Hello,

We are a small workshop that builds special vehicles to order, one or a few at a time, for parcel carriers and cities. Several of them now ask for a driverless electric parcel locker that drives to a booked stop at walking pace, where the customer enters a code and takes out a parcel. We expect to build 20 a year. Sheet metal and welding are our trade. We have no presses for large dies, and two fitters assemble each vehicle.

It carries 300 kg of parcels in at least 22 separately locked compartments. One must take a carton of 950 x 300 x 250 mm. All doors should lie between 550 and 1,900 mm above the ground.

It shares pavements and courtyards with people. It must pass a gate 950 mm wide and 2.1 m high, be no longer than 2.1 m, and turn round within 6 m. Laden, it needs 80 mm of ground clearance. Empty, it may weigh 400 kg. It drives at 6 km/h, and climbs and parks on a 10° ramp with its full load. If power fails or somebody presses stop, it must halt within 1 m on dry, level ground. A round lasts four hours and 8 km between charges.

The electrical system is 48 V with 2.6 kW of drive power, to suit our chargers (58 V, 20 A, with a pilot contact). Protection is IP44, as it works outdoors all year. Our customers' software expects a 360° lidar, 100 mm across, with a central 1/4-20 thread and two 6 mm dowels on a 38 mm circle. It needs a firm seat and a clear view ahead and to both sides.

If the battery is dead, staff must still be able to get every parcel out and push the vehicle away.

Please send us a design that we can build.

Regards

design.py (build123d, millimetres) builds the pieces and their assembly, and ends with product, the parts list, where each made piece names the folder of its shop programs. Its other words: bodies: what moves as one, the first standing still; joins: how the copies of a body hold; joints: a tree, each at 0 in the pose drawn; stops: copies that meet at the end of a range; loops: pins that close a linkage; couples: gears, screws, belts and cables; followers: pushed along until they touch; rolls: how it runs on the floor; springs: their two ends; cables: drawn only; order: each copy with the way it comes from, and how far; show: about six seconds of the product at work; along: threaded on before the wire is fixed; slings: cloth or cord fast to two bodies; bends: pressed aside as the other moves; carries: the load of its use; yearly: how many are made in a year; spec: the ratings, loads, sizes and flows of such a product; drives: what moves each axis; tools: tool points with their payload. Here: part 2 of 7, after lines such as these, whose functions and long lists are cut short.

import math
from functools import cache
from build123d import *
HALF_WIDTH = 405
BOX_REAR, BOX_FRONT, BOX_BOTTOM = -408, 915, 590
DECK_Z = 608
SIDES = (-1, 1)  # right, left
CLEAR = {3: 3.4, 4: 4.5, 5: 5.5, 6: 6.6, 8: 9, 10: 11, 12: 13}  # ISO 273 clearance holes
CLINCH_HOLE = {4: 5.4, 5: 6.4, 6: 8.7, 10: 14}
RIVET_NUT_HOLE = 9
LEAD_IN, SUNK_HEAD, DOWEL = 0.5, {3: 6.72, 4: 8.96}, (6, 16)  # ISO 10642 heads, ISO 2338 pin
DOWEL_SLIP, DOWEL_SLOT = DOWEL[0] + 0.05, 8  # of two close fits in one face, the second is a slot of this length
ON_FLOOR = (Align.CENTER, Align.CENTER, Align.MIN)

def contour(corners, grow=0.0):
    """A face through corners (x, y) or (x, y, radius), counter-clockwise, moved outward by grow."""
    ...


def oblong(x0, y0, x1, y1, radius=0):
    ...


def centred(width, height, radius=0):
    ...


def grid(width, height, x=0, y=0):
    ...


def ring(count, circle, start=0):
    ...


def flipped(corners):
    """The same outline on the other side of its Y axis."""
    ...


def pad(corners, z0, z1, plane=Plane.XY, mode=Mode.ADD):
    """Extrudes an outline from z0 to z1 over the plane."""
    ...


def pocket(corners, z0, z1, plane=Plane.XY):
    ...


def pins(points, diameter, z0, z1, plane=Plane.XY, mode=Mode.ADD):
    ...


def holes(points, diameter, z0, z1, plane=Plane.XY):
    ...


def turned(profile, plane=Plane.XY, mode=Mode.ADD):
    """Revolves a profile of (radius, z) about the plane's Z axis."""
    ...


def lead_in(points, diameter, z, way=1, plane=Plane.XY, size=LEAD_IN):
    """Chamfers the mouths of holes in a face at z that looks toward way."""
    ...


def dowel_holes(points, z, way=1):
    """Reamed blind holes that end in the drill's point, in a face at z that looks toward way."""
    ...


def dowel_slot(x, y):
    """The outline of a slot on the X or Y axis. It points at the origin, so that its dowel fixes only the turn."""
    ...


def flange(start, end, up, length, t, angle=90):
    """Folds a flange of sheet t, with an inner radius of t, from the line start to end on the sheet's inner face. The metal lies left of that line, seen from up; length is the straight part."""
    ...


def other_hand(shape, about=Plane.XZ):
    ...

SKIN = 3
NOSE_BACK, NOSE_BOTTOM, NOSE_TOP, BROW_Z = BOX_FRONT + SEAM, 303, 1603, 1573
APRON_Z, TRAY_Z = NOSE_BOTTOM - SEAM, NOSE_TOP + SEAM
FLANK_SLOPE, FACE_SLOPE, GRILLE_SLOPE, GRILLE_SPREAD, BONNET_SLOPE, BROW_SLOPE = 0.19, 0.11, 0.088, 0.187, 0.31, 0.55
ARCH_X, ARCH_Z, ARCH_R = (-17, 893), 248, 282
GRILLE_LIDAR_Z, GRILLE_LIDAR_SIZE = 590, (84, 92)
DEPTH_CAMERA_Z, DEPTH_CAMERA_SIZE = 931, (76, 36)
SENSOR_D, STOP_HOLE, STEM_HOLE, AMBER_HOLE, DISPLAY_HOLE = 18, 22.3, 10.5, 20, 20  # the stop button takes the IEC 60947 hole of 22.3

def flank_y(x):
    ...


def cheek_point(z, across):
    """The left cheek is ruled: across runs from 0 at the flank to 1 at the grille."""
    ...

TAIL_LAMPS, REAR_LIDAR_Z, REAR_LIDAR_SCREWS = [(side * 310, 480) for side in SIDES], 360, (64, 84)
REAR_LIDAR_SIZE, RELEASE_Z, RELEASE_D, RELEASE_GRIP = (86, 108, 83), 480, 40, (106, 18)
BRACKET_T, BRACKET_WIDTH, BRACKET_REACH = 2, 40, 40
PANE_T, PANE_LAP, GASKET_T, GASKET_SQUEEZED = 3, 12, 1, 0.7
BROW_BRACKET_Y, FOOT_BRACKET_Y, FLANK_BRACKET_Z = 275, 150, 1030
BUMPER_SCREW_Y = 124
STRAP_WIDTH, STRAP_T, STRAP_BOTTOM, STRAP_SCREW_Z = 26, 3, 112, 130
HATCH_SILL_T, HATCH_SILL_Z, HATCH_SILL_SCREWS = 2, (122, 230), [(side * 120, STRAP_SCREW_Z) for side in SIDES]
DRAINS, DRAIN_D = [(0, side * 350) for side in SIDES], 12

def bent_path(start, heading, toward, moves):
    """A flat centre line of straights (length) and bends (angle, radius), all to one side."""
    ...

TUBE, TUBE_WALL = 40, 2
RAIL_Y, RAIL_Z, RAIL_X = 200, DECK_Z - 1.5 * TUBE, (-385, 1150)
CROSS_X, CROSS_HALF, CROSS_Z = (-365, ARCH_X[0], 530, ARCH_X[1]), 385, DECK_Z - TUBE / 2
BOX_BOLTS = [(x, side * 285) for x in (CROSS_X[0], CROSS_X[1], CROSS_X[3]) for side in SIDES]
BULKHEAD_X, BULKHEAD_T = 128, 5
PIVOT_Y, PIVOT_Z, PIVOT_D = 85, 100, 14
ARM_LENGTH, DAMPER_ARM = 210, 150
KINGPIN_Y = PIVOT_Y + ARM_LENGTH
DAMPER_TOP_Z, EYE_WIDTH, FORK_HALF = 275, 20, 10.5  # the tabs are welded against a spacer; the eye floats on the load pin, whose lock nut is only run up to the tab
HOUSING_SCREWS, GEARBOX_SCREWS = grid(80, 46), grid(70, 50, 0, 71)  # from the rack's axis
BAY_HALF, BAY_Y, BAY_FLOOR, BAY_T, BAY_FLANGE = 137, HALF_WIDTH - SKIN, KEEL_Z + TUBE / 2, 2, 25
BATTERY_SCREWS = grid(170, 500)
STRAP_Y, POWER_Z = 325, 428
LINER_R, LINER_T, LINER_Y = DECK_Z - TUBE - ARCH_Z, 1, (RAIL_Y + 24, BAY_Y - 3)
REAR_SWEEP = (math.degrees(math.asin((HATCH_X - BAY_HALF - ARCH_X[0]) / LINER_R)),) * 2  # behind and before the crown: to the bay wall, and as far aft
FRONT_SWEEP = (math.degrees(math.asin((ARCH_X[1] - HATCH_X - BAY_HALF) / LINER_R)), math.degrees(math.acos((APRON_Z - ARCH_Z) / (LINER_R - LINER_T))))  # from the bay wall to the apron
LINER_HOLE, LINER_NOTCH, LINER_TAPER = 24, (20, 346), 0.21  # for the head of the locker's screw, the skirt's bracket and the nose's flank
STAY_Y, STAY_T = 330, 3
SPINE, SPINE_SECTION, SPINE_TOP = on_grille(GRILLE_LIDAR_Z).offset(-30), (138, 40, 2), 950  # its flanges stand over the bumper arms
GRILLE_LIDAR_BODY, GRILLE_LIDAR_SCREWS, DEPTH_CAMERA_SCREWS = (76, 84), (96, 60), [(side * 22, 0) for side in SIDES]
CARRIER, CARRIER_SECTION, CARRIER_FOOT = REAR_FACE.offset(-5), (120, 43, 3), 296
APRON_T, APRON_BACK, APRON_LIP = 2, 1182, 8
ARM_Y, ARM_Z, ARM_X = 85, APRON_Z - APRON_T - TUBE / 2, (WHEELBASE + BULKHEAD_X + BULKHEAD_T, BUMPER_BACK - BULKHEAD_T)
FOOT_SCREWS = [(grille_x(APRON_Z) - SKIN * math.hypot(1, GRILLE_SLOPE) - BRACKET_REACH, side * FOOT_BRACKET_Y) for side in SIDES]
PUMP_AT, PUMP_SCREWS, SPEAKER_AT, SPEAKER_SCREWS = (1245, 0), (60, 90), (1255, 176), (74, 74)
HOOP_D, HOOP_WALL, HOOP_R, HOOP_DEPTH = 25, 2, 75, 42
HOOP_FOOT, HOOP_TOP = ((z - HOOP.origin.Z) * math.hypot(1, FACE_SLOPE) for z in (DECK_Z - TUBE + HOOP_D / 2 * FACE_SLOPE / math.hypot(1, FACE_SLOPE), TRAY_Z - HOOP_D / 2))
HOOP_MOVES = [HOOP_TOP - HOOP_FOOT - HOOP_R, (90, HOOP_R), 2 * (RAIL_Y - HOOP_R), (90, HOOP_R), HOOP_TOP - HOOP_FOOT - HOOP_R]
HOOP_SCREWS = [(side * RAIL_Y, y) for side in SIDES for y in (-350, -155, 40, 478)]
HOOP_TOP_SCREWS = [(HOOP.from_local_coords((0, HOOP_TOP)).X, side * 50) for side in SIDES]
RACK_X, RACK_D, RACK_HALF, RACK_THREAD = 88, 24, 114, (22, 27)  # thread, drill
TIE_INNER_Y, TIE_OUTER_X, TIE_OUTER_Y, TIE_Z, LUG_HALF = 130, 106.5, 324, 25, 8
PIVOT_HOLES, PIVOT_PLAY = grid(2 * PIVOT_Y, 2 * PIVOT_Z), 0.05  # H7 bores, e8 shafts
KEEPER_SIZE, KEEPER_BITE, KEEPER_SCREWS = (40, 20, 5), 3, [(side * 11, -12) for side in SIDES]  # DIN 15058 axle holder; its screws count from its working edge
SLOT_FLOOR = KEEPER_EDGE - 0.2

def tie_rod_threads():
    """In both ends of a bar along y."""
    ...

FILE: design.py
def make_battery_tray():
    t, half, reach = BAY_T, BAY_HALF - BAY_T, BAY_Y - 2 * BAY_T
    with BuildPart() as tray:
        pad(oblong(-half, -reach, half, reach), 0, t)
        flange((-half, reach, 0), (half, reach, 0), (0, 0, -1), BAY_FLOOR - STRAP_BOTTOM - t, t)
        flange((half, -reach, 0), (-half, -reach, 0), (0, 0, -1), BAY_FLOOR - STRAP_BOTTOM - t, t)
        holes(BATTERY_SCREWS, CLEAR[8], 0, t)
        holes(DRAINS, DRAIN_D, 0, t)
        holes([(0, STRAP_SCREW_Z - BAY_FLOOR)], CLINCH_HOLE[6], -BAY_Y, BAY_Y, Plane.XZ)
        holes([(x, z - BAY_FLOOR) for x, z in HATCH_SILL_SCREWS], CLINCH_HOLE[5], -BAY_Y, BAY_Y, Plane.XZ)
    return tray.part


POWER_SCREWS = grid(150, 2 * STRAP_Y)


def make_bay_strap():
    with BuildPart() as strap:
        pad(centred(2 * (BAY_HALF - BAY_T), 36), -BULKHEAD_T, 0)
        holes([(x, 0) for x, y in POWER_SCREWS if y > 0], CLINCH_HOLE[6], -BULKHEAD_T, 0)
    return strap.part


def liner(sweep):
    """For a left wheel: rolled about y, with its crown on z = 0."""
    with BuildPart() as shell:
        with BuildSketch(Plane(Pos(0, 0, -LINER_R) * Rot(0, -sweep[0], 0) * Plane.YZ.location)):
            with Locations((sum(LINER_Y) / 2, LINER_R - LINER_T / 2)):
                Rectangle(LINER_Y[1] - LINER_Y[0], LINER_T)
        revolve(axis=Axis((0, 0, -LINER_R), (0, 1, 0)), revolution_arc=sum(sweep))
        holes([(0, BOX_BOLTS[1][1])], LINER_HOLE, -5, 5)
    return shell.part


def make_arch_liner():
    return liner(REAR_SWEEP)


def make_left_front_liner():
    blank, (half, y), start = liner(FRONT_SWEEP), LINER_NOTCH, NOSE_BACK - ARCH_X[1]
    with BuildPart() as shell:
        add(blank)
        pocket([(-half, y, 4), (start, y, 4), (start, LINER_Y[1]), (start + LINER_R, LINER_Y[1] - LINER_TAPER * LINER_R), (start + LINER_R, HALF_WIDTH), (-half, HALF_WIDTH)], -LINER_R, 1)
    return shell.part


def make_right_front_liner():
    return other_hand(make_left_front_liner())


def make_liner_stay():
    """Hangs a rear liner's tail from the last cross member; it lies in the product's x and z."""
    x, top = CROSS_X[0], DECK_Z - TUBE
    with BuildPart() as stay:
        pad([(x + 18, 300, 6), (x + 70, 300), (x + 70, 380), (x + 40, 380, 10), (x + 18, top), (x - 12, top)], -STAY_T / 2, STAY_T / 2)
        holes([(ARCH_X[0], ARCH_Z)], 2 * LINER_R, -STAY_T, STAY_T)
    return stay.part


def channel(section, low, high):
    """Its web's outer face lies on z = 0, with y up; the flanges stand behind it."""
    width, depth, t = section
    half = width / 2 - 2 * t
    pad(oblong(-half, low, half, high), -t, 0)
    flange((half, high, -t), (half, low, -t), (0, 0, -1), depth - 2 * t, t)
    flange((-half, low, -t), (-half, high, -t), (0, 0, -1), depth - 2 * t, t)


def on_spine(z):
    """How far up the spine a thing lies that stands at the height z on the grille."""
    return (z - GRILLE_LIDAR_Z) * math.hypot(1, GRILLE_SLOPE)


def make_sensor_spine():
    """Stands on the apron behind the grille, and carries its lidar and the depth camera."""
    t, camera = SPINE_SECTION[2], on_spine(DEPTH_CAMERA_Z)
    with BuildPart() as spine:
        channel(SPINE_SECTION, on_spine(APRON_Z) - 5, on_spine(SPINE_TOP))
        split(bisect_by=Plane(SPINE.location.inverse() * Pos(0, 0, APRON_Z)), keep=Keep.TOP)
        pocket(centred(GRILLE_LIDAR_BODY[0] + 1, GRILLE_LIDAR_BODY[1] + 1, 3), -t, 0)
        holes(grid(*GRILLE_LIDAR_SCREWS), CLEAR[5], -t, 0)
        holes([(x, camera) for x, _ in DEPTH_CAMERA_SCREWS], CLEAR[4], -t, 0)
        holes([(0, camera)], 16, -t, 0)
    return spine.part


def make_rear_carrier():
    """Hangs from the last cross member, and carries the rear lidar and the brakes' hand release."""
    t = CARRIER_SECTION[2]
    with BuildPart() as carrier:
        channel(CARRIER_SECTION, CARRIER_FOOT, DECK_Z - TUBE)
        holes(grid(*REAR_LIDAR_SCREWS, 0, REAR_LIDAR_Z), CLEAR[5], -t, 0)
        holes([(0, REAR_LIDAR_Z), (0, RELEASE_Z)], STOP_HOLE, -t, 0)
    return carrier.part


def make_apron():
    rear, front = cheek_point(NOSE_BOTTOM, 0), cheek_point(NOSE_BOTTOM, 1)
    half = [(front.X + APRON_LIP, front.Y + 3, 25), (rear.X, rear.Y + 1, 40), (APRON_BACK, flank_y(APRON_BACK), 5)]
    with BuildPart() as apron:
        pad([*[(x, -y, r) for x, y, r in half[::-1]], *half], -APRON_T, 0)
        holes(FOOT_SCREWS + grid(*PUMP_SCREWS, *PUMP_AT), CLEAR[6], -APRON_T, 0)
        holes(grid(*SPEAKER_SCREWS, *SPEAKER_AT), CLEAR[4], -APRON_T, 0)
        holes([(SPEAKER_AT[0] + x, SPEAKER_AT[1] + y) for x, y in [(0, 0), *ring(6, 28), *ring(12, 56)]], 9, -APRON_T, 0)
    return apron.part


def make_bumper_plate():
    with BuildPart() as plate:
        pad(oblong(-BUMPER_SCREW_Y - 14, -20, BUMPER_SCREW_Y + 14, 23, 4), 0, BULKHEAD_T)
        holes([(side * BUMPER_SCREW_Y, 0) for side in SIDES], CLEAR[6], 0, BULKHEAD_T)
    return plate.part


TOW_EYE, TOW_EYE_Y, TOW_EYE_T = (1066, 198), -83, 6


def make_tow_eye():
    with BuildPart() as eye:
        pad([(ARM_X[0], 160), (TOW_EYE[0] + 28, 160, 12), (TOW_EYE[0] + 28, 236, 12), (ARM_X[0], 236)], -TOW_EYE_T / 2, TOW_EYE_T / 2)
        holes([TOW_EYE], 30, -TOW_EYE_T, TOW_EYE_T)
    return eye.part


HOOP_UP = Vector(0, 1, FACE_SLOPE).normalized()  # the product's Z in the hoop's own axes


def make_hoop():
    """Flat in its own XY plane."""
    start = (-RAIL_Y, HOOP_FOOT, 0)
    path = bent_path(start, (0, 1, 0), (1, 0, 0), HOOP_MOVES)
    with BuildPart() as hoop:
        with BuildSketch(Plane(start, z_dir=(0, 1, 0))):
            Circle(HOOP_D / 2)
            Circle(HOOP_D / 2 - HOOP_WALL, mode=Mode.SUBTRACT)
        sweep(path=path)
        holes(HOOP_SCREWS, RIVET_NUT_HOLE, 0, HOOP_D)
        holes([(y, 0) for _, y in HOOP_TOP_SCREWS], CLEAR[6], -HOOP_D, HOOP_D, Plane((0, HOOP_TOP, 0), x_dir=(1, 0, 0), z_dir=HOOP_UP))
    return hoop.part


# ---------------------------------------------------------------- wishbones, uprights and hubs
# Along a hub's axis z runs outward from the kingpin.
SHIM_T, BUSH_FLANGE, END_PLAY = 2, 1, 0.3  # shim rings make up what the weldment leaves, to this end play
PIVOT_HALF, PIVOT_CHAMFER, PIVOT_FACE = BULKHEAD_X - SHIM_T, 1, BULKHEAD_X + BULKHEAD_T
PIVOT_ENDS, KEEPER_SLOT = (-PIVOT_FACE - 4, PIVOT_FACE + 12), (PIVOT_FACE - 0.1, PIVOT_FACE + KEEPER_SIZE[2] + 0.1)
ARM_T, ARM_NOSE, ARM_NECK, ARM_HALF, ARM_BOSS = 22, 24, 32, PIVOT_HALF - BUSH_FLANGE - END_PLAY / 2, 24
BALL_SEAT, BALL_GRIP, BALL_D, BALL_STUD = 32, 0.06, 22, (26, 22)  # the stud's shoulder from the ball's middle, and its thread
HUB_BEARING_GRIP, BEARING_NIP = (0.018, 0.09), 0.1  # the aluminium still grips the wheel bearing at 110 C, and the caliper plate clamps its ring
UPRIGHT_Z, UPRIGHT_HALF, TOWER = (-20, 40), 58, PIVOT_Z - BALL_STUD[0]
UPRIGHT_FACE = UPRIGHT_Z[1] - BEARING_NIP
HUB_BEARING, UPRIGHT_BORE, SPIGOT = (40, 74, 36), 62, (80, 3)
BEARING_Z = UPRIGHT_Z[1] - HUB_BEARING[2]
LUG_END, LUG_Z = 120, 10
UPRIGHT_SCREWS, UPRIGHT_DOWELS = grid(92, 92), ring(2, 100)  # the screws lie outside the hub's flange; the dowels place the caliper plate
TORQUE_PIN_X, TORQUE_SLOT_DEPTH = 50, 6.3  # the spigot centres the reducer; its dowel lies in a slot, and shares the torque with the clamped flange
TORQUE_SLOT = dowel_slot(TORQUE_PIN_X, 0)
CALIPER_PLATE_T, CALIPER_SCREWS = 6, [(88, side * 45) for side in SIDES]
AXLE_D, AXLE_KEY, AXLE_KEY_Z, AXLE_KEY_DEPTH = 25, (8, 7, 63), 60, 4  # DIN 6885 key
HUB_NECK, HUB_FLANGE_D, HUB_FLANGE_Z, HUB_END = 50, 110, (55, 69), 105
WHEEL_BOLTS = ring(5, 85)
DISC_D, DISC_T = 180, 4
NUT_THREAD, AXLE_END = 24, 119
TYRE_Z, RIM_LIP, RIM_SEAT = (15, 125), 180, 165  # 13 inch rim, ETRTO
WHEEL_PAD = (HUB_FLANGE_Z[1] + DISC_T, 107)
WISHBONE_HALF = [(ARM_NOSE, ARM_NOSE, ARM_NOSE), (-14, ARM_NOSE, 20), (-36, ARM_NECK, 20), (-80, ARM_NECK, 30), (20 - ARM_LENGTH, ARM_HALF, 20), (-ARM_LENGTH - 12, ARM_HALF, 2), (-ARM_LENGTH - 12, ARM_HALF - ARM_BOSS, 2),
                 (10 - ARM_LENGTH, ARM_HALF - ARM_BOSS, 10), (-112, 20, 12)]
WISHBONE = [*WISHBONE_HALF, *[(x, -y, r) for x, y, r in WISHBONE_HALF[::-1]]]
DAMPER_SLOT = oblong(DAMPER_ARM - ARM_LENGTH - 20, -EYE_WIDTH / 2 - 0.1, DAMPER_ARM - ARM_LENGTH + 20, EYE_WIDTH / 2 + 0.1, 7)
BUSH_SEAT = PIVOT_D + 2


def make_wishbone():
    """Its origin is the ball's middle; the pivots lie toward -x, and the upright toward -z. A bridge behind the damper's slot ties both legs."""
    with BuildPart() as arm:
        pad(WISHBONE, -ARM_T / 2, ARM_T / 2)
        pocket(DAMPER_SLOT, -ARM_T, ARM_T)
        holes([(0, 0)], BALL_SEAT - BALL_GRIP, -ARM_T, ARM_T)
        lead_in([(0, 0)], BALL_SEAT - BALL_GRIP, -ARM_T / 2, -1)
        holes([(-ARM_LENGTH, 0)], BUSH_SEAT, -ARM_HALF, ARM_HALF, Plane.XZ)
        for end in SIDES:
            lead_in([(-ARM_LENGTH, 0)], BUSH_SEAT, end * ARM_HALF, end, Plane.XZ)
        holes([(DAMPER_ARM - ARM_LENGTH, 0)], 8.05, -ARM_NECK, ARM_NECK, Plane.XZ)
    return arm.part


def make_pivot_shaft():
    """It lies in the bores of both bulkheads, which take the wheel's loads in shear; the keeper in its slot stops it from sliding and turning."""
    r, (start, end), c = (PIVOT_D - PIVOT_PLAY) / 2, PIVOT_ENDS, PIVOT_CHAMFER
    with BuildPart() as shaft:
        turned([(0, start), (r - c, start), (r, start + c), (r, end - c), (r - c, end), (0, end)])
        pocket(oblong(SLOT_FLOOR, -PIVOT_D, PIVOT_D, PIVOT_D), *KEEPER_SLOT)
    return shaft.part


def make_pivot_keeper():
    """Its working edge lies on y = 0."""
    length, width, t = KEEPER_SIZE
    with BuildPart() as keeper:
        pad(oblong(-length / 2, -width, length / 2, 0, 3), 0, t)
        holes(KEEPER_SCREWS, CLEAR[6], 0, t)
    return keeper.part


UPRIGHT_TOP = [(LUG_END, LUG_HALF, 3), (UPRIGHT_HALF, LUG_HALF, 11), (UPRIGHT_HALF, UPRIGHT_HALF, 12), (22, UPRIGHT_HALF, 11), (22, TOWER, 3), (-22, TOWER, 3), (-22, UPRIGHT_HALF, 11), (-UPRIGHT_HALF, UPRIGHT_HALF, 12)]
UPRIGHT = [*UPRIGHT_TOP, *[(x, -y, r) for x, y, r in UPRIGHT_TOP[::-1]]]
LUG_ROOT, KINGPIN_DEPTH = UPRIGHT_HALF + 14, (26, 31)  # thread, drill
SQUARE_FLANGE = centred(2 * UPRIGHT_HALF, 2 * UPRIGHT_HALF, 12)


def make_upright():
    back, seat = UPRIGHT_Z[0], HUB_BEARING[1] - HUB_BEARING_GRIP[1]
    with BuildPart() as upright:
        pad(UPRIGHT, back, UPRIGHT_FACE)
        pocket(oblong(LUG_ROOT, -20, LUG_END + 5, 20), back, LUG_Z)
        holes([(0, 0)], UPRIGHT_BORE, *UPRIGHT_Z)
        holes([(0, 0)], seat, BEARING_Z, UPRIGHT_FACE)
        lead_in([(0, 0)], seat, UPRIGHT_FACE, size=2 * LEAD_IN)
        holes([(0, 0)], SPIGOT[0], back, back + SPIGOT[1] + 0.5)
        lead_in([(0, 0)], SPIGOT[0], back, -1)
        holes(UPRIGHT_SCREWS, CLEAR[8], *UPRIGHT_Z)
        dowel_holes(UPRIGHT_DOWELS, UPRIGHT_FACE)
        pocket(TORQUE_SLOT, back, back + TORQUE_SLOT_DEPTH)
        for end in SIDES:
            holes([(0, 0)], 12, end * TOWER, end * (TOWER - KINGPIN_DEPTH[0]), Plane.XZ)
            holes([(0, 0)], 10.2, end * TOWER, end * (TOWER - KINGPIN_DEPTH[1]), Plane.XZ)
        holes([(TIE_OUTER_X, TIE_OUTER_Y - KINGPIN_Y)], 10, -LUG_HALF, LUG_HALF, Plane.XZ)
    return upright.part


PLATE_DOWELS = [(y, x) for x, y in UPRIGHT_DOWELS]
PLATE_SLOT = dowel_slot(*PLATE_DOWELS[1])


def make_caliper_plate():
    """Keeps the hub bearing in, and arches over the disc toward +x."""
    with BuildPart() as plate:
        pad([(-UPRIGHT_HALF, -UPRIGHT_HALF, 12), (14, -UPRIGHT_HALF, 12), (60, -97, 10), (104, -84, 70), (134, 0, 120), (104, 84, 70), (60, 97, 10), (14, UPRIGHT_HALF, 12), (-UPRIGHT_HALF, UPRIGHT_HALF, 12)], 0, CALIPER_PLATE_T)
        holes(PLATE_DOWELS[:1], DOWEL_SLIP, 0, CALIPER_PLATE_T)
        pocket(PLATE_SLOT, 0, CALIPER_PLATE_T)
        holes([(0, 0)], UPRIGHT_BORE + 4, 0, CALIPER_PLATE_T)
        holes(UPRIGHT_SCREWS + CALIPER_SCREWS, CLEAR[8], 0, CALIPER_PLATE_T)
        pocket(oblong(56, -34, 108, 34, 10), 0, CALIPER_PLATE_T)  # for the brake hose
    return plate.part


HUB_JOURNAL = HUB_BEARING[0] + HUB_BEARING_GRIP[0]
HUB = [(AXLE_D / 2, BEARING_Z + 1), (HUB_BEARING[0] / 2 - 1, BEARING_Z + 1), (HUB_JOURNAL / 2, BEARING_Z + 2), (HUB_JOURNAL / 2, UPRIGHT_Z[1]), (HUB_NECK / 2, UPRIGHT_Z[1]), (HUB_NECK / 2, HUB_FLANGE_Z[0]),
       (HUB_FLANGE_D / 2, HUB_FLANGE_Z[0]), (HUB_FLANGE_D / 2, HUB_FLANGE_Z[1]), (HUB_NECK / 2 - 0.03, HUB_FLANGE_Z[1]), (HUB_NECK / 2 - 0.03, HUB_END - 1), (HUB_NECK / 2 - 1, HUB_END), (AXLE_D / 2, HUB_END)]
KEY_PLAY = 0.06  # DIN 6885 sliding keyway, D10
HUB_KEYWAY = (AXLE_KEY[0] + KEY_PLAY, AXLE_D / 2 + 3.3)  # width, and its floor from the axis


def make_hub():
    with BuildPart() as hub:
        turned(HUB)
        holes(WHEEL_BOLTS, 8, *HUB_FLANGE_Z)
        pocket(oblong(0, -HUB_KEYWAY[0] / 2, HUB_KEYWAY[1], HUB_KEYWAY[0] / 2), 0, HUB_END)
    return hub.part


AXLE_TIP = [(AXLE_D / 2 - 0.02, HUB_END - 6), (NUT_THREAD / 2 - 1.2, HUB_END - 6), (NUT_THREAD / 2 - 1.2, HUB_END - 2), (NUT_THREAD / 2, HUB_END - 2), (NUT_THREAD / 2, AXLE_END - 1), (NUT_THREAD / 2 - 1, AXLE_END), (8, AXLE_END), (8, AXLE_END - 8), (0, AXLE_END - 8)]
STUB_BACK, MAGNET, MAGNET_SEAT = UPRIGHT_Z[0] + 6, (6, 3), 1  # the magnets, poled across, stand clear of the steel


def make_stub_axle():
    """Keyed to its hub, which is held while the nut is tightened."""
    with BuildPart() as stub:
        turned([(0, STUB_BACK), (HUB_NECK / 2, STUB_BACK), (HUB_NECK / 2, BEARING_Z), (AXLE_D / 2 - 0.02, BEARING_Z), *AXLE_TIP])
        holes([(0, 0)], MAGNET[0] + 0.1, STUB_BACK, STUB_BACK + MAGNET_SEAT)
        keyseat(AXLE_KEY_Z, AXLE_D, AXLE_KEY, AXLE_KEY_DEPTH)
    return stub.part


HUB_CAP_T = 16
HUB_CAP_SPIGOT = SPIGOT[0] - 0.06


def make_hub_cap():
    r = HUB_CAP_SPIGOT / 2
    with BuildPart() as cap:
        pad(SQUARE_FLANGE, -HUB_CAP_T, 0)
        turned([(0, 0), (r, 0), (r, SPIGOT[1] - LEAD_IN), (r - LEAD_IN, SPIGOT[1]), (0, SPIGOT[1])])
        holes([(0, 0)], 12, -HUB_CAP_T, SPIGOT[1])
        holes(UPRIGHT_SCREWS, 8, -HUB_CAP_T, 0)
    return cap.part


def make_brake_disc():
    with BuildPart() as plate:
        Cylinder(DISC_D / 2, DISC_T, align=ON_FLOOR)
        holes([(0, 0)], HUB_NECK + 0.3, 0, DISC_T)
        holes(WHEEL_BOLTS, CLEAR[8], 0, DISC_T)
        holes(ring(10, 142) + ring(10, 162, 18), 6, 0, DISC_T)
    return plate.part


# ---------------------------------------------------------------- dampers
DAMPER_LENGTH, DAMPER_STROKE = math.hypot(PIVOT_Y + DAMPER_ARM - RAIL_Y, DAMPER_TOP_Z - PIVOT_Z), 25
SPRING_BORE, SPRING_SEAT = 36, 52
FRONT_SPRING, REAR_SPRING = (8, 7, 124), (9, 6, 118)
HELPER_SHUT = 15  # the helper spring is shut while the wheel bears load, and keeps the coil seated in droop
RING_Z, DAMPER_D, RING_T = DAMPER_LENGTH - 26, 34, 8
SPRING_Z = (27, RING_Z - HELPER_SHUT)


def damper_eye(z):
    pins([(0, z)], 24, -EYE_WIDTH / 2, EYE_WIDTH / 2, Plane.YZ)
    holes([(0, z)], 8.05, -EYE_WIDTH, EYE_WIDTH, Plane.YZ)


def make_damper_tube():
    top = RING_Z + RING_T + 2
    with BuildPart() as tube:
        turned([(6.05, 68), (DAMPER_D / 2, 68), (DAMPER_D / 2, top), (9, top), (9, DAMPER_LENGTH), (0, DAMPER_LENGTH), (0, 150), (13, 150), (13, 74), (6.05, 74)])
        damper_eye(DAMPER_LENGTH)
    return tube.part


def make_damper_rod():
    bump, piston = 68 - DAMPER_STROKE, 74 + DAMPER_STROKE
    with BuildPart() as rod:
        turned([(0, 0), (9, 0), (9, SPRING_Z[0] - 5), (SPRING_SEAT / 2, SPRING_Z[0] - 5), (SPRING_SEAT / 2, SPRING_Z[0]), (15, SPRING_Z[0]), (15, bump), (6, bump), (6, piston), (12.95, piston), (12.95, piston + 8), (0, piston + 8)])
        damper_eye(0)
    return rod.part


def coil(wire):
    with BuildPart() as spring:
        Cylinder(SPRING_BORE / 2 + wire, SPRING_Z[1] - SPRING_Z[0], align=ON_FLOOR)
        holes([(0, 0)], SPRING_BORE, 0, DAMPER_LENGTH)
    return spring.part


def make_coil_spring():
    return coil(FRONT_SPRING[0])


def make_rear_coil_spring():
    return coil(REAR_SPRING[0])


def make_preload_ring():
    with BuildPart() as seat:
        Cylinder(SPRING_SEAT / 2, RING_T, align=ON_FLOOR)
        holes([(0, 0)], DAMPER_D, 0, RING_T)
        holes(ring(6, SPRING_SEAT), 5, 3, RING_T)  # for a hook spanner
    return seat.part


# ---------------------------------------------------------------- steering
# Sizes count from the rack's middle.
MODULE, PINION_TEETH, PINION_WIDTH, BACKLASH, PINION_BORE, PINION_KEY = 2.5, 18, 24, 0.1, 18, (6, 6, 20)
PINION_PLAY, RACK_BUSH_PLAY = 0.03, 0.13  # the bushes close by 0.06 as they are pressed in
END_WASHER, END_GAP, END_THREAD = (6.6, 22, 2), 0.5, (16, 21)  # ISO 7094 washer; the shaft ends short of it, in a DIN 332 centre hole M6: thread, drill
PITCH_R, RACK_PITCH_X = MODULE * PINION_TEETH / 2, MODULE - RACK_D / 2
PINION_X = RACK_PITCH_X - PITCH_R
HOUSING_X, HOUSING_HALF, HOUSING_Z = (-66, BULKHEAD_X - RACK_X), 55, 32
PINION_POCKET, RACK_BUSH, HOUSING_THREAD = (53, -22), (28, 24, 38, 10), (17, 22)
RACK_TRAVEL, RACK_GAPS = RACK_HALF - HOUSING_HALF - RACK_BUSH[3], 17
ROD_END_LENGTH, ROD_BALL_D, ROD_STUD = 43, 19, (TIE_Z - LUG_HALF, 2 * LUG_HALF)  # the stud as for the ball joints
TIE_LENGTH = math.hypot(TIE_OUTER_X - RACK_X, TIE_OUTER_Y - TIE_INNER_Y)


def make_rack():
    tan, root, tip = math.tan(math.radians(20)), RACK_PITCH_X + 1.25 * MODULE, -RACK_D / 2 - 1
    half = lambda x: math.pi * MODULE / 4 + BACKLASH / 2 + (RACK_PITCH_X - x) * tan
    gaps = [Pos(0, (k - RACK_GAPS // 2) * math.pi * MODULE, -RACK_D) * contour([(tip, -half(tip)), (root, -half(root)), (root, half(root)), (tip, half(tip))]) for k in range(RACK_GAPS)]
    with BuildPart() as rack:
        turned([(0, -RACK_HALF), (RACK_D / 2 - 1, -RACK_HALF), (RACK_D / 2, 1 - RACK_HALF), (RACK_D / 2, RACK_HALF - 1), (RACK_D / 2 - 1, RACK_HALF), (0, RACK_HALF)], Plane.XZ)
        extrude(Sketch(gaps), amount=2 * RACK_D, dir=(0, 0, 1), mode=Mode.SUBTRACT)
        tie_rod_threads()
    return rack.part


PINION_KEYWAY = (PINION_KEY[0] + KEY_PLAY, PINION_BORE / 2 + 2.8)


def make_pinion():
    base, root, tip = PITCH_R * math.cos(math.radians(20)), PITCH_R - 1.25 * MODULE, PITCH_R + MODULE
    involute = lambda r: math.tan(a := math.acos(min(1, base / r))) - a
    half = lambda r: (math.pi * MODULE / 2 - BACKLASH) / (2 * PITCH_R) + involute(PITCH_R) - involute(r)
    radii, edges = [base + (tip - base) * k / 4 for k in range(5)], []
    for tooth in range(PINION_TEETH):
        at = lambda r, way, k=tooth: Vector(r, 0).rotate(Axis.Z, 360 * k / PINION_TEETH + way * math.degrees(half(r)))
        for way in SIDES:
            edges += [Edge.make_line(at(root, way), at(base, way)), Edge.make_spline([at(r, way) for r in radii])]
        edges += [Edge.make_three_point_arc(at(tip, -1), at(tip, 0), at(tip, 1)), Edge.make_three_point_arc(at(root, 1), at(root, 0, tooth + 0.5), at(root, -1, tooth + 1))]
    with BuildPart() as pinion:
        extrude(Face(Wire(edges)), amount=PINION_WIDTH / 2, both=True)
        holes([(0, 0)], PINION_BORE, -PINION_WIDTH, PINION_WIDTH)
        lead_in([(0, 0)], PINION_BORE, PINION_WIDTH / 2)
        pocket(oblong(0, -PINION_KEYWAY[0] / 2, PINION_KEYWAY[1], PINION_KEYWAY[0] / 2), -PINION_WIDTH, PINION_WIDTH)
    return pinion.part


HOUSING = [(HOUSING_X[0], -HOUSING_HALF, 25), (HOUSING_X[1], -HOUSING_HALF), (HOUSING_X[1], HOUSING_HALF), (HOUSING_X[0], HOUSING_HALF, 25)]


def make_rack_housing():
    with BuildPart() as housing:
        pad(HOUSING, -HOUSING_Z, HOUSING_Z)
        holes([(PINION_X, 0)], PINION_POCKET[0], PINION_POCKET[1], HOUSING_Z)
        lead_in([(PINION_X, 0)], PINION_POCKET[0], HOUSING_Z)
        holes([(0, 0)], RACK_BUSH[0], -HOUSING_HALF, HOUSING_HALF, Plane.XZ)
        for end in SIDES:
            lead_in([(0, 0)], RACK_BUSH[0], end * HOUSING_HALF, end, Plane.XZ)
        holes(HOUSING_SCREWS, 8, HOUSING_X[1] - HOUSING_THREAD[0], HOUSING_X[1], Plane.YZ)
        holes(HOUSING_SCREWS, 6.8, HOUSING_X[1] - HOUSING_THREAD[1], HOUSING_X[1], Plane.YZ)
    return housing.part


# ---------------------------------------------------------------- wheel drives
# Along a drive's axis z runs outward from the reducer's input face. The faces between its housings take anaerobic flange sealant.
DRIVE_D, REDUCER_LENGTH, REDUCER_RATIO, MOTOR_SPIGOT = 115, 70, 35, (60, 4)
DRIVE_Z = UPRIGHT_Z[0] - REDUCER_LENGTH

MOTOR_LENGTH, MOTOR_WALL, STATOR_D, STATOR_Z, ROTOR_BORE, AIR_GAP_D = 90, 14, 90, (-68, -18), 30, 50
FRONT_BEARING, REAR_BEARING = (17, 35, 10), (15, 32, 9)
SHIELD_T, SHIELD_SPIGOT = 10, 3
SHIELD_Z, REAR_BEARING_Z = -MOTOR_LENGTH - SHIELD_T, SHIELD_SPIGOT - MOTOR_LENGTH - REAR_BEARING[2]
MOTOR_SCREWS, BRAKE_SCREWS, ENCODER_SCREWS = ring(4, 102, 45), ring(3, 76), ring(2, 38, 90)
BRAKE_LENGTH, COVER_LENGTH, COVER_D, COVER_WALL, COVER_FLANGE, GLAND_Z = 32, 48, 92, 2.5, 6, -77.5
MOTOR_GLAND, RELEASE_AT = 20, (-27, 0)  # the gland takes 4 x 4 mm2; a Bowden cable enters the cover over the brake's release yoke
GLAND_SEAT, GLAND_FLAT, WAVE_WASHER = DRIVE_D / 2 - 2, 15, (27, 31.8, 1.5)  # bore, outside, working height
SHAFT_Z, SUN_D, BRAKE_D = (SHIELD_Z - BRAKE_LENGTH + 3, 27), 14, 12
SHAFT_KEYS = [(16, SUN_D, (5, 5, 16), 3), (-111, BRAKE_D, (4, 4, 14), 2.5)]  # place, shaft, DIN 6885 key, depth
MOTOR_OUTSIDE = [(DRIVE_D / 2, -MOTOR_LENGTH), (DRIVE_D / 2, 0), (MOTOR_SPIGOT[0] / 2 - 0.02, 0), (MOTOR_SPIGOT[0] / 2 - 0.02, MOTOR_SPIGOT[1] - 0.5), (MOTOR_SPIGOT[0] / 2 - 0.52, MOTOR_SPIGOT[1])]
MOTOR_INSIDE = [(15, MOTOR_SPIGOT[1]), (15, FRONT_BEARING[2] - MOTOR_WALL), (FRONT_BEARING[1] / 2, FRONT_BEARING[2] - MOTOR_WALL), (FRONT_BEARING[1] / 2, -MOTOR_WALL), (STATOR_D / 2 - 2, -MOTOR_WALL), (STATOR_D / 2 - 2, STATOR_Z[1]),
                (STATOR_D / 2 + 0.02, STATOR_Z[1]), (STATOR_D / 2 + 0.02, 0.5 - MOTOR_LENGTH), (STATOR_D / 2 + 0.52, -MOTOR_LENGTH)]
SHIELD_OUTSIDE = [(DRIVE_D / 2, SHIELD_Z), (DRIVE_D / 2, -MOTOR_LENGTH), (STATOR_D / 2 - 0.01, -MOTOR_LENGTH), (STATOR_D / 2 - 0.01, SHIELD_SPIGOT - MOTOR_LENGTH - 0.5), (STATOR_D / 2 - 0.51, SHIELD_SPIGOT - MOTOR_LENGTH)]
SHIELD_INSIDE = [(REAR_BEARING[1] / 2 + 0.5, SHIELD_SPIGOT - MOTOR_LENGTH), (REAR_BEARING[1] / 2, SHIELD_SPIGOT - MOTOR_LENGTH - 0.5), (REAR_BEARING[1] / 2, REAR_BEARING_Z - WAVE_WASHER[2]), (13, REAR_BEARING_Z - WAVE_WASHER[2]), (13, SHIELD_Z)]
COVER_CONE = 11  # clears the keel in full droop
COVER_OUTSIDE = [(COVER_D / 2 - COVER_CONE, SHIELD_Z - COVER_LENGTH), (COVER_D / 2, SHIELD_Z - COVER_LENGTH + COVER_CONE), (COVER_D / 2, SHIELD_Z - COVER_FLANGE), (DRIVE_D / 2, SHIELD_Z - COVER_FLANGE), (DRIVE_D / 2, SHIELD_Z)]
COVER_INSIDE = [(COVER_D / 2 - COVER_WALL, SHIELD_Z), (COVER_D / 2 - COVER_WALL, SHIELD_Z - COVER_LENGTH + COVER_CONE + 1), (COVER_D / 2 - COVER_WALL - COVER_CONE + 4, SHIELD_Z - COVER_LENGTH + 5), (8, SHIELD_Z - COVER_LENGTH + 5), (8, SHIELD_Z - COVER_LENGTH)]
ROTOR_SHAFT = [(BRAKE_D / 2 - 0.51, SHAFT_Z[0]), (BRAKE_D / 2 - 0.01, SHAFT_Z[0] + 0.5), (BRAKE_D / 2 - 0.01, REAR_BEARING_Z - 2), (REAR_BEARING[0] / 2 - 0.5, REAR_BEARING_Z - 2), (REAR_BEARING[0] / 2 + 0.003, REAR_BEARING_Z - 1),
               (REAR_BEARING[0] / 2 + 0.003, REAR_BEARING_Z + REAR_BEARING[2]), (10, REAR_BEARING_Z + REAR_BEARING[2]), (10, STATOR_Z[0] - 1), (ROTOR_BORE / 2 - 0.52, STATOR_Z[0] - 1), (ROTOR_BORE / 2 - 0.02, STATOR_Z[0]), (ROTOR_BORE / 2 - 0.02, STATOR_Z[1]),
               (17, STATOR_Z[1]), (17, STATOR_Z[1] + 2.5), (11, STATOR_Z[1] + 2.5), (11, -MOTOR_WALL), (FRONT_BEARING[0] / 2 + 0.003, -MOTOR_WALL), (FRONT_BEARING[0] / 2 + 0.003, -3), (FRONT_BEARING[0] / 2 - 0.5, -2),
               (SUN_D / 2 - 0.01, -2), (SUN_D / 2 - 0.01, SHAFT_Z[1] - 0.5), (SUN_D / 2 - 0.51, SHAFT_Z[1])]


def make_motor_housing():
    with BuildPart() as housing:
        turned(MOTOR_OUTSIDE + MOTOR_INSIDE)
        holes(MOTOR_SCREWS, CLEAR[5], -MOTOR_LENGTH, 0)
        pocket(oblong(GLAND_SEAT, -DRIVE_D / 2, DRIVE_D, DRIVE_D / 2), -MOTOR_LENGTH, GLAND_Z + GLAND_FLAT)
        holes([(0, GLAND_Z)], MOTOR_GLAND, STATOR_D / 2 - 5, DRIVE_D, Plane.YZ)
    return housing.part


def make_end_shield():
    with BuildPart() as shield:
        turned(SHIELD_OUTSIDE + SHIELD_INSIDE)
        holes(MOTOR_SCREWS, CLEAR[5], SHIELD_Z, 0)
        holes(BRAKE_SCREWS, 4, SHIELD_Z, 0)
    return shield.part


def make_brake_cover():
    with BuildPart() as cover:
        turned(COVER_OUTSIDE + COVER_INSIDE)
        holes(MOTOR_SCREWS, CLEAR[5], SHIELD_Z - COVER_FLANGE, SHIELD_Z)
        holes([RELEASE_AT], 6, SHIELD_Z - COVER_LENGTH, SHIELD_Z)
    return cover.part


def keyseat(z, shaft, key, depth):
    """On the +x side of a shaft along z."""
    pocket(oblong(-key[0] / 2, z - key[2] / 2, key[0] / 2, z + key[2] / 2, key[0] / 2), shaft / 2 - depth, shaft / 2 + 1, Plane.YZ)


def make_rotor_shaft():
    with BuildPart() as shaft:
        turned([(0, SHAFT_Z[0]), *ROTOR_SHAFT, (0, SHAFT_Z[1])])
        holes([(0, 0)], MAGNET[0] + 0.1, SHAFT_Z[0], SHAFT_Z[0] + MAGNET_SEAT)
        for seat in SHAFT_KEYS:
            keyseat(*seat)
    return shaft.part


# ---------------------------------------------------------------- locker
WALL_T, SHEET_T = 2, 1.5
COLUMN, UNIT, UNITS = 444, 65, 17
WALL_X = [BOX_REAR + WALL_T + k * COLUMN for k in range(3)]  # each column's rear face
FLOOR_Z = DECK_Z + WALL_T
DOOR_START, DOOR_WIDTH, DOOR_DEPTH, DOOR_GAP, HINGE_GAP, HINGE_INSET = 2, 412, 20, 4, 4, 11
HINGE_FLANGE, HINGE_SHIM, HINGE_WASHER, HINGE_PLAY = 0.5, 0.8, 2, 0.7  # each door rests with its lower bush on a shim on a shelf's lug, or on a washer on the floor
SHELF_RISE = DOOR_GAP / 2 - HINGE_FLANGE - HINGE_SHIM  # a shelf's top over the middle of the doors' gap
GRID_Z = FLOOR_Z + HINGE_WASHER + HINGE_FLANGE - DOOR_GAP / 2
CEILING_Z = GRID_Z + UNITS * UNIT - DOOR_GAP / 2 + HINGE_FLANGE + HINGE_SHIM + HINGE_PLAY
VOID_Z, ROOF_Z, ROOF_OVER = CEILING_Z + SHEET_T, CEILING_Z + 14, 3  # the ceiling's top; the roof's underside, on standoffs; its overhang all round
MULLION = COLUMN - DOOR_START - DOOR_WIDTH - HINGE_GAP
FRONT_MULLION = BOX_FRONT - WALL_X[2] - DOOR_START - DOOR_WIDTH - HINGE_GAP
HINGE_X, HINGE_Y, ROD_D, ROD_HOLE, HINGE_BUSH = DOOR_START + DOOR_WIDTH - HINGE_INSET, HALF_WIDTH - HINGE_INSET, 8, 8.5, 9
ROD_OVER, ROD_THREAD, ROD_CHAMFER = 11, 14, 1  # its lock nuts are only run up, and don't clamp
ROD_LENGTH = VOID_Z - DECK_Z + 2 * ROD_OVER
RIGHT_DOORS = [(4, 1, 1, 1, 2, 2, 3, 3), (4, 1, 1, 1, 2, 2, 3, 3), (7, 2, 2, 2, 4)]  # heights in units, from the floor up
LEFT_DOORS = [(8.5, 8.5), (8.5, 8.5), (17,)]
INNER_T, INNER_FOLD, INNER_EAR, STRIKER_PLATE = 1.2, 384, 9, (30, 40, 5)  # a welded liner closes each door to a box
SEAL_FOOT, SEAL_LIP, SEAL_GAP, SEAL_PRESS, SEAL_INSET, SEAL_END = (5, 1), 1.1, 5, 0.3, 1.5, 382
FRAME_T, OPENING_END, SILL, LUG_ROOT_X = 2, 377, 9, (-26, 16)  # the face frame behind the doors, on which they seal
STRIP_GAP, STRIP_T = 6, 3  # the doors' hinge edges swing through that gap
STRIP_X = DOOR_START + DOOR_WIDTH + STRIP_GAP
BACK_Y, SHELF_Y, SHELF_DROP = 100, HALF_WIDTH - DOOR_DEPTH - SEAL_GAP - FRAME_T, 12
COLUMN_WIDTHS = [COLUMN - WALL_T, COLUMN - WALL_T, BOX_FRONT - WALL_T - WALL_X[2]]
LOCK_SIZE, LOCK_SCREWS, LOCK_SCREW_Y, LOCK_Y = (24, 50, 58), (10, 40), 18, SHELF_Y
STRIKER_X, STRIKER_D, STRIKER_LEGS, STRIKER_BEND, STRIKER_FOOT = 18, 4, 14, 3, (18.5, 40, 1.5)
STRIKER_SCREWS, STRIKER_SHIFT, STRIKER_SLOT = [(0, side * 13) for side in SIDES], 2, (5.5, 29, 12)  # its slots let it be set up or down; its way through the frame: from, to, height
CLAW_PIVOT, CLAW_SLOT, CLAW_TURN = (-15, 20), 4.6, 50  # under the striker's bar, and behind the lock's face
CHANNEL_X, WIRE_DEPTH = STRIKER_X + LOCK_SIZE[0] / 2, LOCK_SIZE[1] + 9
INSIDE_FROM_UNITS, INSIDE_DEPTH, INSIDE_SLOT = 4, LOCK_SIZE[1] + 4, (8, -5, 12)  # a child fits behind doors from this size; the inside handle's place behind the lock's face; its slot's width, foot and head
STILE = CHANNEL_X + 2
CHANNEL_DEPTH, CHANNEL_SCREW, CHANNEL_CABLE = 92, (13, 22), (16, 22)
PULLEY_BODY, PULLEY_SCREW, PULLEY_STOP = (-4, 22, 10, 16), -16, (36, 4.5)  # inward from the wire: the body's ends, width and depth; its screw; the sheath's stop and its height
SHEATH_BEND = 50
CHANNEL_WAY = [(0, 0), (STILE + 2.5, 0), (STILE + 2.5, 46), (STILE, 46), (STILE, CHANNEL_DEPTH + 2), (0, CHANNEL_DEPTH + 2)]  # in shelves and ceiling
CORD_FROM_UNITS, CORD_X, CORD_DROP, CORD_D, CORD_STOP, CORD_SWING = 7, (227, 263), 30, 3, (8, 5), 105  # check cords hold the big doors: on the frame, on the door
ANCHOR_T, GUSSET_SIZE, GUSSET_GAP, CORD_PLATE_WIDTH = 3, (120, 40), 12, 60  # gussets behind the frame's tab, and a plate in the door, take a cord's pull
DOOR_SPRINGS = {"Light door spring": (2, 1.2, 16), "Medium door spring": (4, 1.6, 18), "Heavy door spring": (17, 2, 20)}  # for doors up to so many units: wire, turns
RELEASE_BAR_AT, RELEASE_BAR_SIZE, RELEASE_PITCH, RELEASE_HANDLE = (760, -150), (60, 130, 11), 16, (10, 80, 50)  # on the ceiling of the screen door's compartment
ROOF_CONTACT, DOOR_CONTACT, CONTACT_HOLE, CONTACT_STEM = (620, -250), (577, 1476), 12.3, 22
LOCK_KEEPER_T, LOCK_KEEPER_TOP = 5, 1474
ROOF_SEAL = (379, 8, 15)  # its inner edge, width and free height
BEZEL_SIZE, BEZEL_R, BEZEL_AT, PICTURE, BEZEL_SCREWS = (306, 208, 28), 30, (697, 1582), (232, 126), (276, 150)
DISPLAY_SIZE, KEY_AT, KEY_BARREL, BEZEL_GROOVE = (250, 160, 22), (526, 1486), (16, 13), (266, 4, 2, 78)  # the groove: length, width, depth, height over the middle
LOCK_BOARDS, BOARD_SIZE, BOARD_T, BOARD_SCREWS, BOARD_STANDOFF = [(600, 1600), (775, 1600)], (160, 100), 1.6, (150, 90), 10
LEAD_HOLE = (-100, 1540)
ROOF_SCREWS = [(x, side * 290) for x in range(-290, 900, 375) for side in SIDES]
ROOF_FITTINGS = {"Beacon": -325, "Radio antenna": -150, "Satellite antenna": 316}
ROOF_DUCT = (-10, 900, 372)  # from, to, y
LEDGE_HALF, LEDGE_REACH, LEDGE_T, LEDGE_SCREWS = 240, 34, 3, [(BOX_FRONT + 19, side * 160) for side in SIDES]
FLANK_PIN_Y = flank_y(BOX_FRONT) - SKIN * math.hypot(1, FLANK_SLOPE) - BRACKET_REACH


def door_height(units):
    return units * UNIT - DOOR_GAP


def latch_z(units):
    """The lock sits in the middle of a unit, at or just under the door's middle."""
    return -UNIT / 2 * (units % 2 == 0)


def door(units):
    """A tray whose face lies on z = 0, from its latch edge at x = 0 to its hinge edge; y runs down a right door and up a left one, from its middle."""
    t, half = SHEET_T, door_height(units) / 2
    x0, x1, y = 2 * t, DOOR_WIDTH - 2 * t, half - 2 * t
    with BuildPart() as tray:
        pad(oblong(x0, -y, x1, y), 0, t)
        flange((x0, -y, t), (x1, -y, t), (0, 0, 1), DOOR_DEPTH - 2 * t, t)
        flange((x1, y, t), (x0, y, t), (0, 0, 1), DOOR_DEPTH - 2 * t, t)
        flange((x0, y, t), (x0, -y, t), (0, 0, 1), DOOR_DEPTH - 2 * t, t)
        flange((x1, -y, t), (x1, y, t), (0, 0, 1), 8 - 2 * t, t)
        holes([(DOOR_WIDTH - HINGE_INSET, HINGE_INSET)], HINGE_BUSH, -half, half, Plane.XZ)
    return tray.part


def liner_sheet(units):
    """In its door's axes. Its fold leaves the hinge open, and two ears run on along the bushes."""
    t, half, x0 = INNER_T, door_height(units) / 2 - SHEET_T - 0.1, SHEET_T + 0.1
    root, fold, ear = INNER_FOLD - 1.5 * t, half - INNER_EAR - 2, half - INNER_EAR
    top = [(root, fold), (root - 2, fold), (root - 2, ear), (DOOR_WIDTH - 2 * SHEET_T, ear), (DOOR_WIDTH - 2 * SHEET_T, half), (x0, half)]
    pad([*top, *[(x, -y) for x, y in top[::-1]]], DOOR_DEPTH - t, DOOR_DEPTH)
    flange((root, fold, DOOR_DEPTH - t), (root, -fold, DOOR_DEPTH - t), (0, 0, -1), DOOR_DEPTH - SHEET_T - 2 * t, t)


def cord_keyhole(y):
    """For the cord's stop, in the door's axes."""
    x = CORD_X[1] - DOOR_START
    pocket(centred(18, CORD_D + 1, CORD_D / 2 + 0.5), 0, DOOR_DEPTH, Plane((x - 7, y, 0)))
    holes([(x - 14, y)], CORD_STOP[0] + 1, 0, DOOR_DEPTH)


def door_liner(units, side=-1):
    with BuildPart() as sheet:
        liner_sheet(units)
        holes([(STRIKER_X - DOOR_START + x, y - latch_z(units)) for x, y in STRIKER_SCREWS], CLEAR[4], SHEET_T, DOOR_DEPTH)
        if units >= CORD_FROM_UNITS:
            cord_keyhole(side * (door_height(units) / 2 - CORD_DROP))
    return sheet.part


def make_cord_plate():
    """Welded inside a door, against its liner and its top edge; the cord lies on y = 0."""
    x, half = CORD_X[1] - DOOR_START, CORD_DROP - SHEET_T - 0.1
    with BuildPart() as plate:
        pad(oblong(x - CORD_PLATE_WIDTH / 2, -half, x + CORD_PLATE_WIDTH / 2, half, 3), 0, ANCHOR_T)
        cord_keyhole(0)
    return plate.part


def make_cord_gusset():
    """Its corner lies between the frame and the shelf or ceiling above; x runs inward, y up."""
    length, height = GUSSET_SIZE
    with BuildPart() as gusset:
        pad([(0, 0), (0, -height), (12, -height, 6), (length, -6, 3), (length, 0)], -ANCHOR_T / 2, ANCHOR_T / 2)
    return gusset.part


def make_mullion_strip():
    """Closes a mullion to a box with wall and frame, just behind the edge on which the open doors bear; x runs outward from the frame."""
    with BuildPart() as strip:
        pad(oblong(0, FLOOR_Z, HALF_WIDTH - WALL_T - SHELF_Y - FRAME_T, CEILING_Z), -STRIP_T / 2, STRIP_T / 2)
    return strip.part


def make_lock_keeper():
    """Stands on the shelf behind the screen door's sill, in the product's x and z. The cam laps it by 16, and its ear carries the door's contact."""
    (x, z), ear, start, foot = DOOR_CONTACT, 12, KEY_AT[0] - KEY_BARREL[0] / 2, GRID_Z + sum(RIGHT_DOORS[2][:-1]) * UNIT + SHELF_RISE
    with BuildPart() as keeper:
        pad([(start, foot), (x + ear, foot), (x + ear, z + ear, 6), (x - ear, z + ear, 6), (x - ear, LOCK_KEEPER_TOP, 3), (start, LOCK_KEEPER_TOP, 3)], 0, LOCK_KEEPER_T)
        holes([DOOR_CONTACT], CONTACT_HOLE, 0, LOCK_KEEPER_T)
    return keeper.part


def make_letter_door_liner():
    return door_liner(1)


def make_small_door_liner():
    return door_liner(2)


def make_medium_door_liner():
    return door_liner(3)


def make_large_door_liner():
    return door_liner(4)


def make_tall_door_liner():
    return door_liner(7)


def make_half_door_liner():
    return door_liner(8.5, 1)


def make_full_door_liner():
    return door_liner(17, 1)


def make_striker_plate():
    """Welded inside a door, against its liner and its latch edge; the striker stands on the origin."""
    (length, width, t), back = STRIKER_PLATE, STRIKER_X - DOOR_START - SHEET_T - 0.1
    with BuildPart() as plate:
        pad(oblong(-back, -width / 2, length - back, width / 2, 3), 0, t)
        holes(STRIKER_SCREWS, 4, 0, t)
    return plate.part


def make_letter_door():
    return door(1)


def make_small_door():
    return door(2)


def make_medium_door():
    return door(3)


def make_large_door():
    return door(4)


def make_tall_door():
    return door(7)


def make_half_door():
    return door(8.5)


def make_full_door():
    return door(17)


def unit_z(k):
    """The middle of the k-th unit, in which doors and locks are centred."""
    return GRID_Z + (k + 0.5) * UNIT


def on_screen_door(x, z):
    return x - WALL_X[2] - DOOR_START, unit_z(UNITS - 2.5) - z


def make_screen_door():
    tray = door(RIGHT_DOORS[2][-1])
    with BuildPart() as screen_door:
        add(tray)
        holes(grid(*BEZEL_SCREWS, *on_screen_door(*BEZEL_AT)), CLEAR[4], 0, SHEET_T)
        holes([on_screen_door(*BEZEL_AT)], 30, 0, SHEET_T)
        with BuildSketch(Plane((*on_screen_door(*KEY_AT), 0))):  # the cam lock's double D
            Circle(KEY_BARREL[0] / 2 + 0.2)
            Rectangle(KEY_BARREL[1] + 0.4, 2 * KEY_BARREL[0], mode=Mode.INTERSECT)
        extrude(amount=SHEET_T, mode=Mode.SUBTRACT)
    return screen_door.part


def make_screen_door_liner():
    with BuildPart() as sheet:
        liner_sheet(RIGHT_DOORS[2][-1])
        holes(grid(*BEZEL_SCREWS, *on_screen_door(*BEZEL_AT)), 10, SHEET_T, DOOR_DEPTH)
        holes([on_screen_door(*BEZEL_AT)], LOOM_HOLE, SHEET_T, DOOR_DEPTH)
        holes([on_screen_door(*KEY_AT)], 30, SHEET_T, DOOR_DEPTH)
    return sheet.part


BEZEL_THREAD, BEZEL_EDGE, DISPLAY_ROOM = (12, 16), 8, centred(DISPLAY_SIZE[0] + 1, DISPLAY_SIZE[1] + 1, 8)


def make_screen_gasket():
    """Seals the door's holes, presses the screen against the bezel, and guards the cables from the door's edge."""
    with BuildPart() as gasket:
        pad(centred(*BEZEL_SIZE[:2], BEZEL_R), 0, GASKET_T)
        holes(grid(*BEZEL_SCREWS), CLEAR[4], 0, GASKET_T)
        holes([(0, 0)], 20, 0, GASKET_T)
    return gasket.part


def make_bezel():
    width, height, depth = BEZEL_SIZE
    with BuildPart() as bezel:
        pad(centred(width, height, BEZEL_R), 0, depth)
        fillet(bezel.edges().group_by(Axis.Z)[-1], BEZEL_EDGE)
        pocket(centred(*PICTURE, 6), 0, depth)
        pocket(DISPLAY_ROOM, 0, DISPLAY_SIZE[2])
        pocket(centred(*BEZEL_GROOVE[:2], BEZEL_GROOVE[1] / 2), depth - BEZEL_GROOVE[2], depth, Plane((0, BEZEL_GROOVE[3], 0)))
        holes(grid(*BEZEL_SCREWS), 4, 0, BEZEL_THREAD[0])
        holes(grid(*BEZEL_SCREWS), 3.3, 0, BEZEL_THREAD[1])
    return bezel.part


def mullion_wall(mullion):
    """Its forward face lies on z = 0, with y up; both edges fold back to show between the doors."""
    t, half = WALL_T, HALF_WIDTH - 2 * WALL_T
    with BuildPart() as wall:
        pad(oblong(-half, FLOOR_Z, half, CEILING_Z), -t, 0)
        flange((half, CEILING_Z, -t), (half, FLOOR_Z, -t), (0, 0, -1), mullion - 2 * t, t)
        flange((-half, FLOOR_Z, -t), (-half, CEILING_Z, -t), (0, 0, -1), mullion - 2 * t, t)
    return wall.part


def make_divider():
    return mullion_wall(MULLION)


def make_front_wall():
    blank = mullion_wall(FRONT_MULLION)
    with BuildPart() as wall:
        add(blank)
        holes([LEAD_HOLE], 20.5, -WALL_T, 0)
        holes([(side * FLANK_PIN_Y, FLANK_BRACKET_Z) for side in SIDES], CLEAR[6], -WALL_T, 0)
    return wall.part


def make_rear_wall():
    with BuildPart() as wall:
        half = [(HALF_WIDTH, BOX_BOTTOM, 3), (HALF_WIDTH, VOID_Z, 3)]
        pad([*half, *flipped(half)], -WALL_T, 0)
    return wall.part


def back_panel(column):
    """From the column's rear face at x = 0, with y up; the right compartments lie toward +z."""
    with BuildPart() as panel:
        pad(oblong(0, FLOOR_Z, COLUMN_WIDTHS[column], CEILING_Z), -SHEET_T, 0)
        if column == 2:
            holes([p for x, z in LOCK_BOARDS for p in grid(*BOARD_SCREWS, x - WALL_X[2], z)], 4.2, -SHEET_T, 0)
    return panel.part


def make_rear_back_panel():
    return back_panel(0)


def make_front_back_panel():
    return back_panel(2)


def doors_of(column, side):
    """Height in units, and the height of the middle, of each door."""
    heights = (LEFT_DOORS if side > 0 else RIGHT_DOORS)[column]
    return [(units, unit_z(sum(heights[:k]) + units / 2 - 0.5)) for k, units in enumerate(heights)]


def is_screen_door(column, side, units):
    return (column, side, units) == (2, -1, RIGHT_DOORS[2][-1])


def face_frame(column, side):
    """From the column's rear face at x = 0, with y up. Its stile hides the locks, its rails are the sills, and its slots place the shelves' lugs."""
    with BuildPart() as frame:
        pad(oblong(0, FLOOR_Z, COLUMN_WIDTHS[column], CEILING_Z), 0, FRAME_T)
        for k, (units, z) in enumerate(doors_of(column, side)):
            half, x, eye = units * UNIT / 2 - SILL, CORD_X[0], z + door_height(units) / 2 - CORD_DROP
            tab = [(x + 22, z + half, 4), (x + 10, eye - 10, 8), (x - 10, eye - 10, 8), (x - 22, z + half, 4)] * (units >= CORD_FROM_UNITS)
            corners = oblong(STILE, z - half, OPENING_END, z + half, 4)
            pocket([*corners[:3], *tab, corners[3]], 0, FRAME_T)
            if tab:  # a keyhole for the cord's stop
                pocket(centred(CORD_D + 1, 16, CORD_D / 2 + 0.5), 0, FRAME_T, Plane((x, eye + 6, 0)))
                holes([(x, eye + 12)], CORD_STOP[0] + 1, 0, FRAME_T)
            if not is_screen_door(column, side, units):
                pocket(oblong(STRIKER_SLOT[0], -STRIKER_SLOT[2] / 2, STRIKER_SLOT[1], STRIKER_SLOT[2] / 2, 2), 0, FRAME_T, Plane((0, z + latch_z(units), 0)))
            if k:
                pocket(oblong(LUG_ROOT_X[0] - 0.2, -FRAME_T / 2, LUG_ROOT_X[1] + 0.2, FRAME_T / 2), 0, FRAME_T, Plane((HINGE_X, z - units * UNIT / 2 + SHELF_RISE - SHEET_T / 2, 0)))
    return frame.part


def make_right_rear_frame():
    return face_frame(0, -1)


def make_right_front_frame():
    return face_frame(2, -1)


def make_left_rear_frame():
    return face_frame(0, 1)


def make_left_front_frame():
    return face_frame(2, 1)


def shelf(width, depth):
    """Its top lies on z = 0; x runs from the column's rear face, y inward from its front edge. A lug passes the face frame and carries the door above."""
    t, tip, (*way, corner) = SHEET_T, SHELF_Y - HINGE_Y - 9, CHANNEL_WAY[1:]
    x0, x1, y1 = 2 * t, width - 2 * t, depth - 2 * t
    lug = [(LUG_ROOT_X[0], 0), (LUG_ROOT_X[0], -FRAME_T), (-6, tip, 9), (6, tip, 9), (LUG_ROOT_X[1], -FRAME_T), (LUG_ROOT_X[1], 0)]
    with BuildPart() as tray:
        pad([*[(HINGE_X + x, *rest) for x, *rest in lug], (x1, 0), (x1, y1), (x0, y1), (x0, corner[1]), *way[::-1]], -t, 0)
        for start, end in (((x1, y1), (x1, 0)), ((x0, y1), (x1, y1)), ((x0, corner[1]), (x0, y1))):
            flange((*start, -t), (*end, -t), (0, 0, -1), SHELF_DROP - 2 * t, t)
        holes([(HINGE_X, SHELF_Y - HINGE_Y)], ROD_HOLE, -t, 0)
    return tray.part


def make_rear_shelf():
    return shelf(COLUMN_WIDTHS[0], SHELF_Y + BACK_Y)


def make_front_shelf():
    return shelf(COLUMN_WIDTHS[2], SHELF_Y + BACK_Y)


def make_left_shelf():
    return other_hand(shelf(COLUMN_WIDTHS[0], SHELF_Y - BACK_Y - SHEET_T))


def in_columns(x, y):
    return [(wall + x, side * y) for wall in WALL_X for side in SIDES]
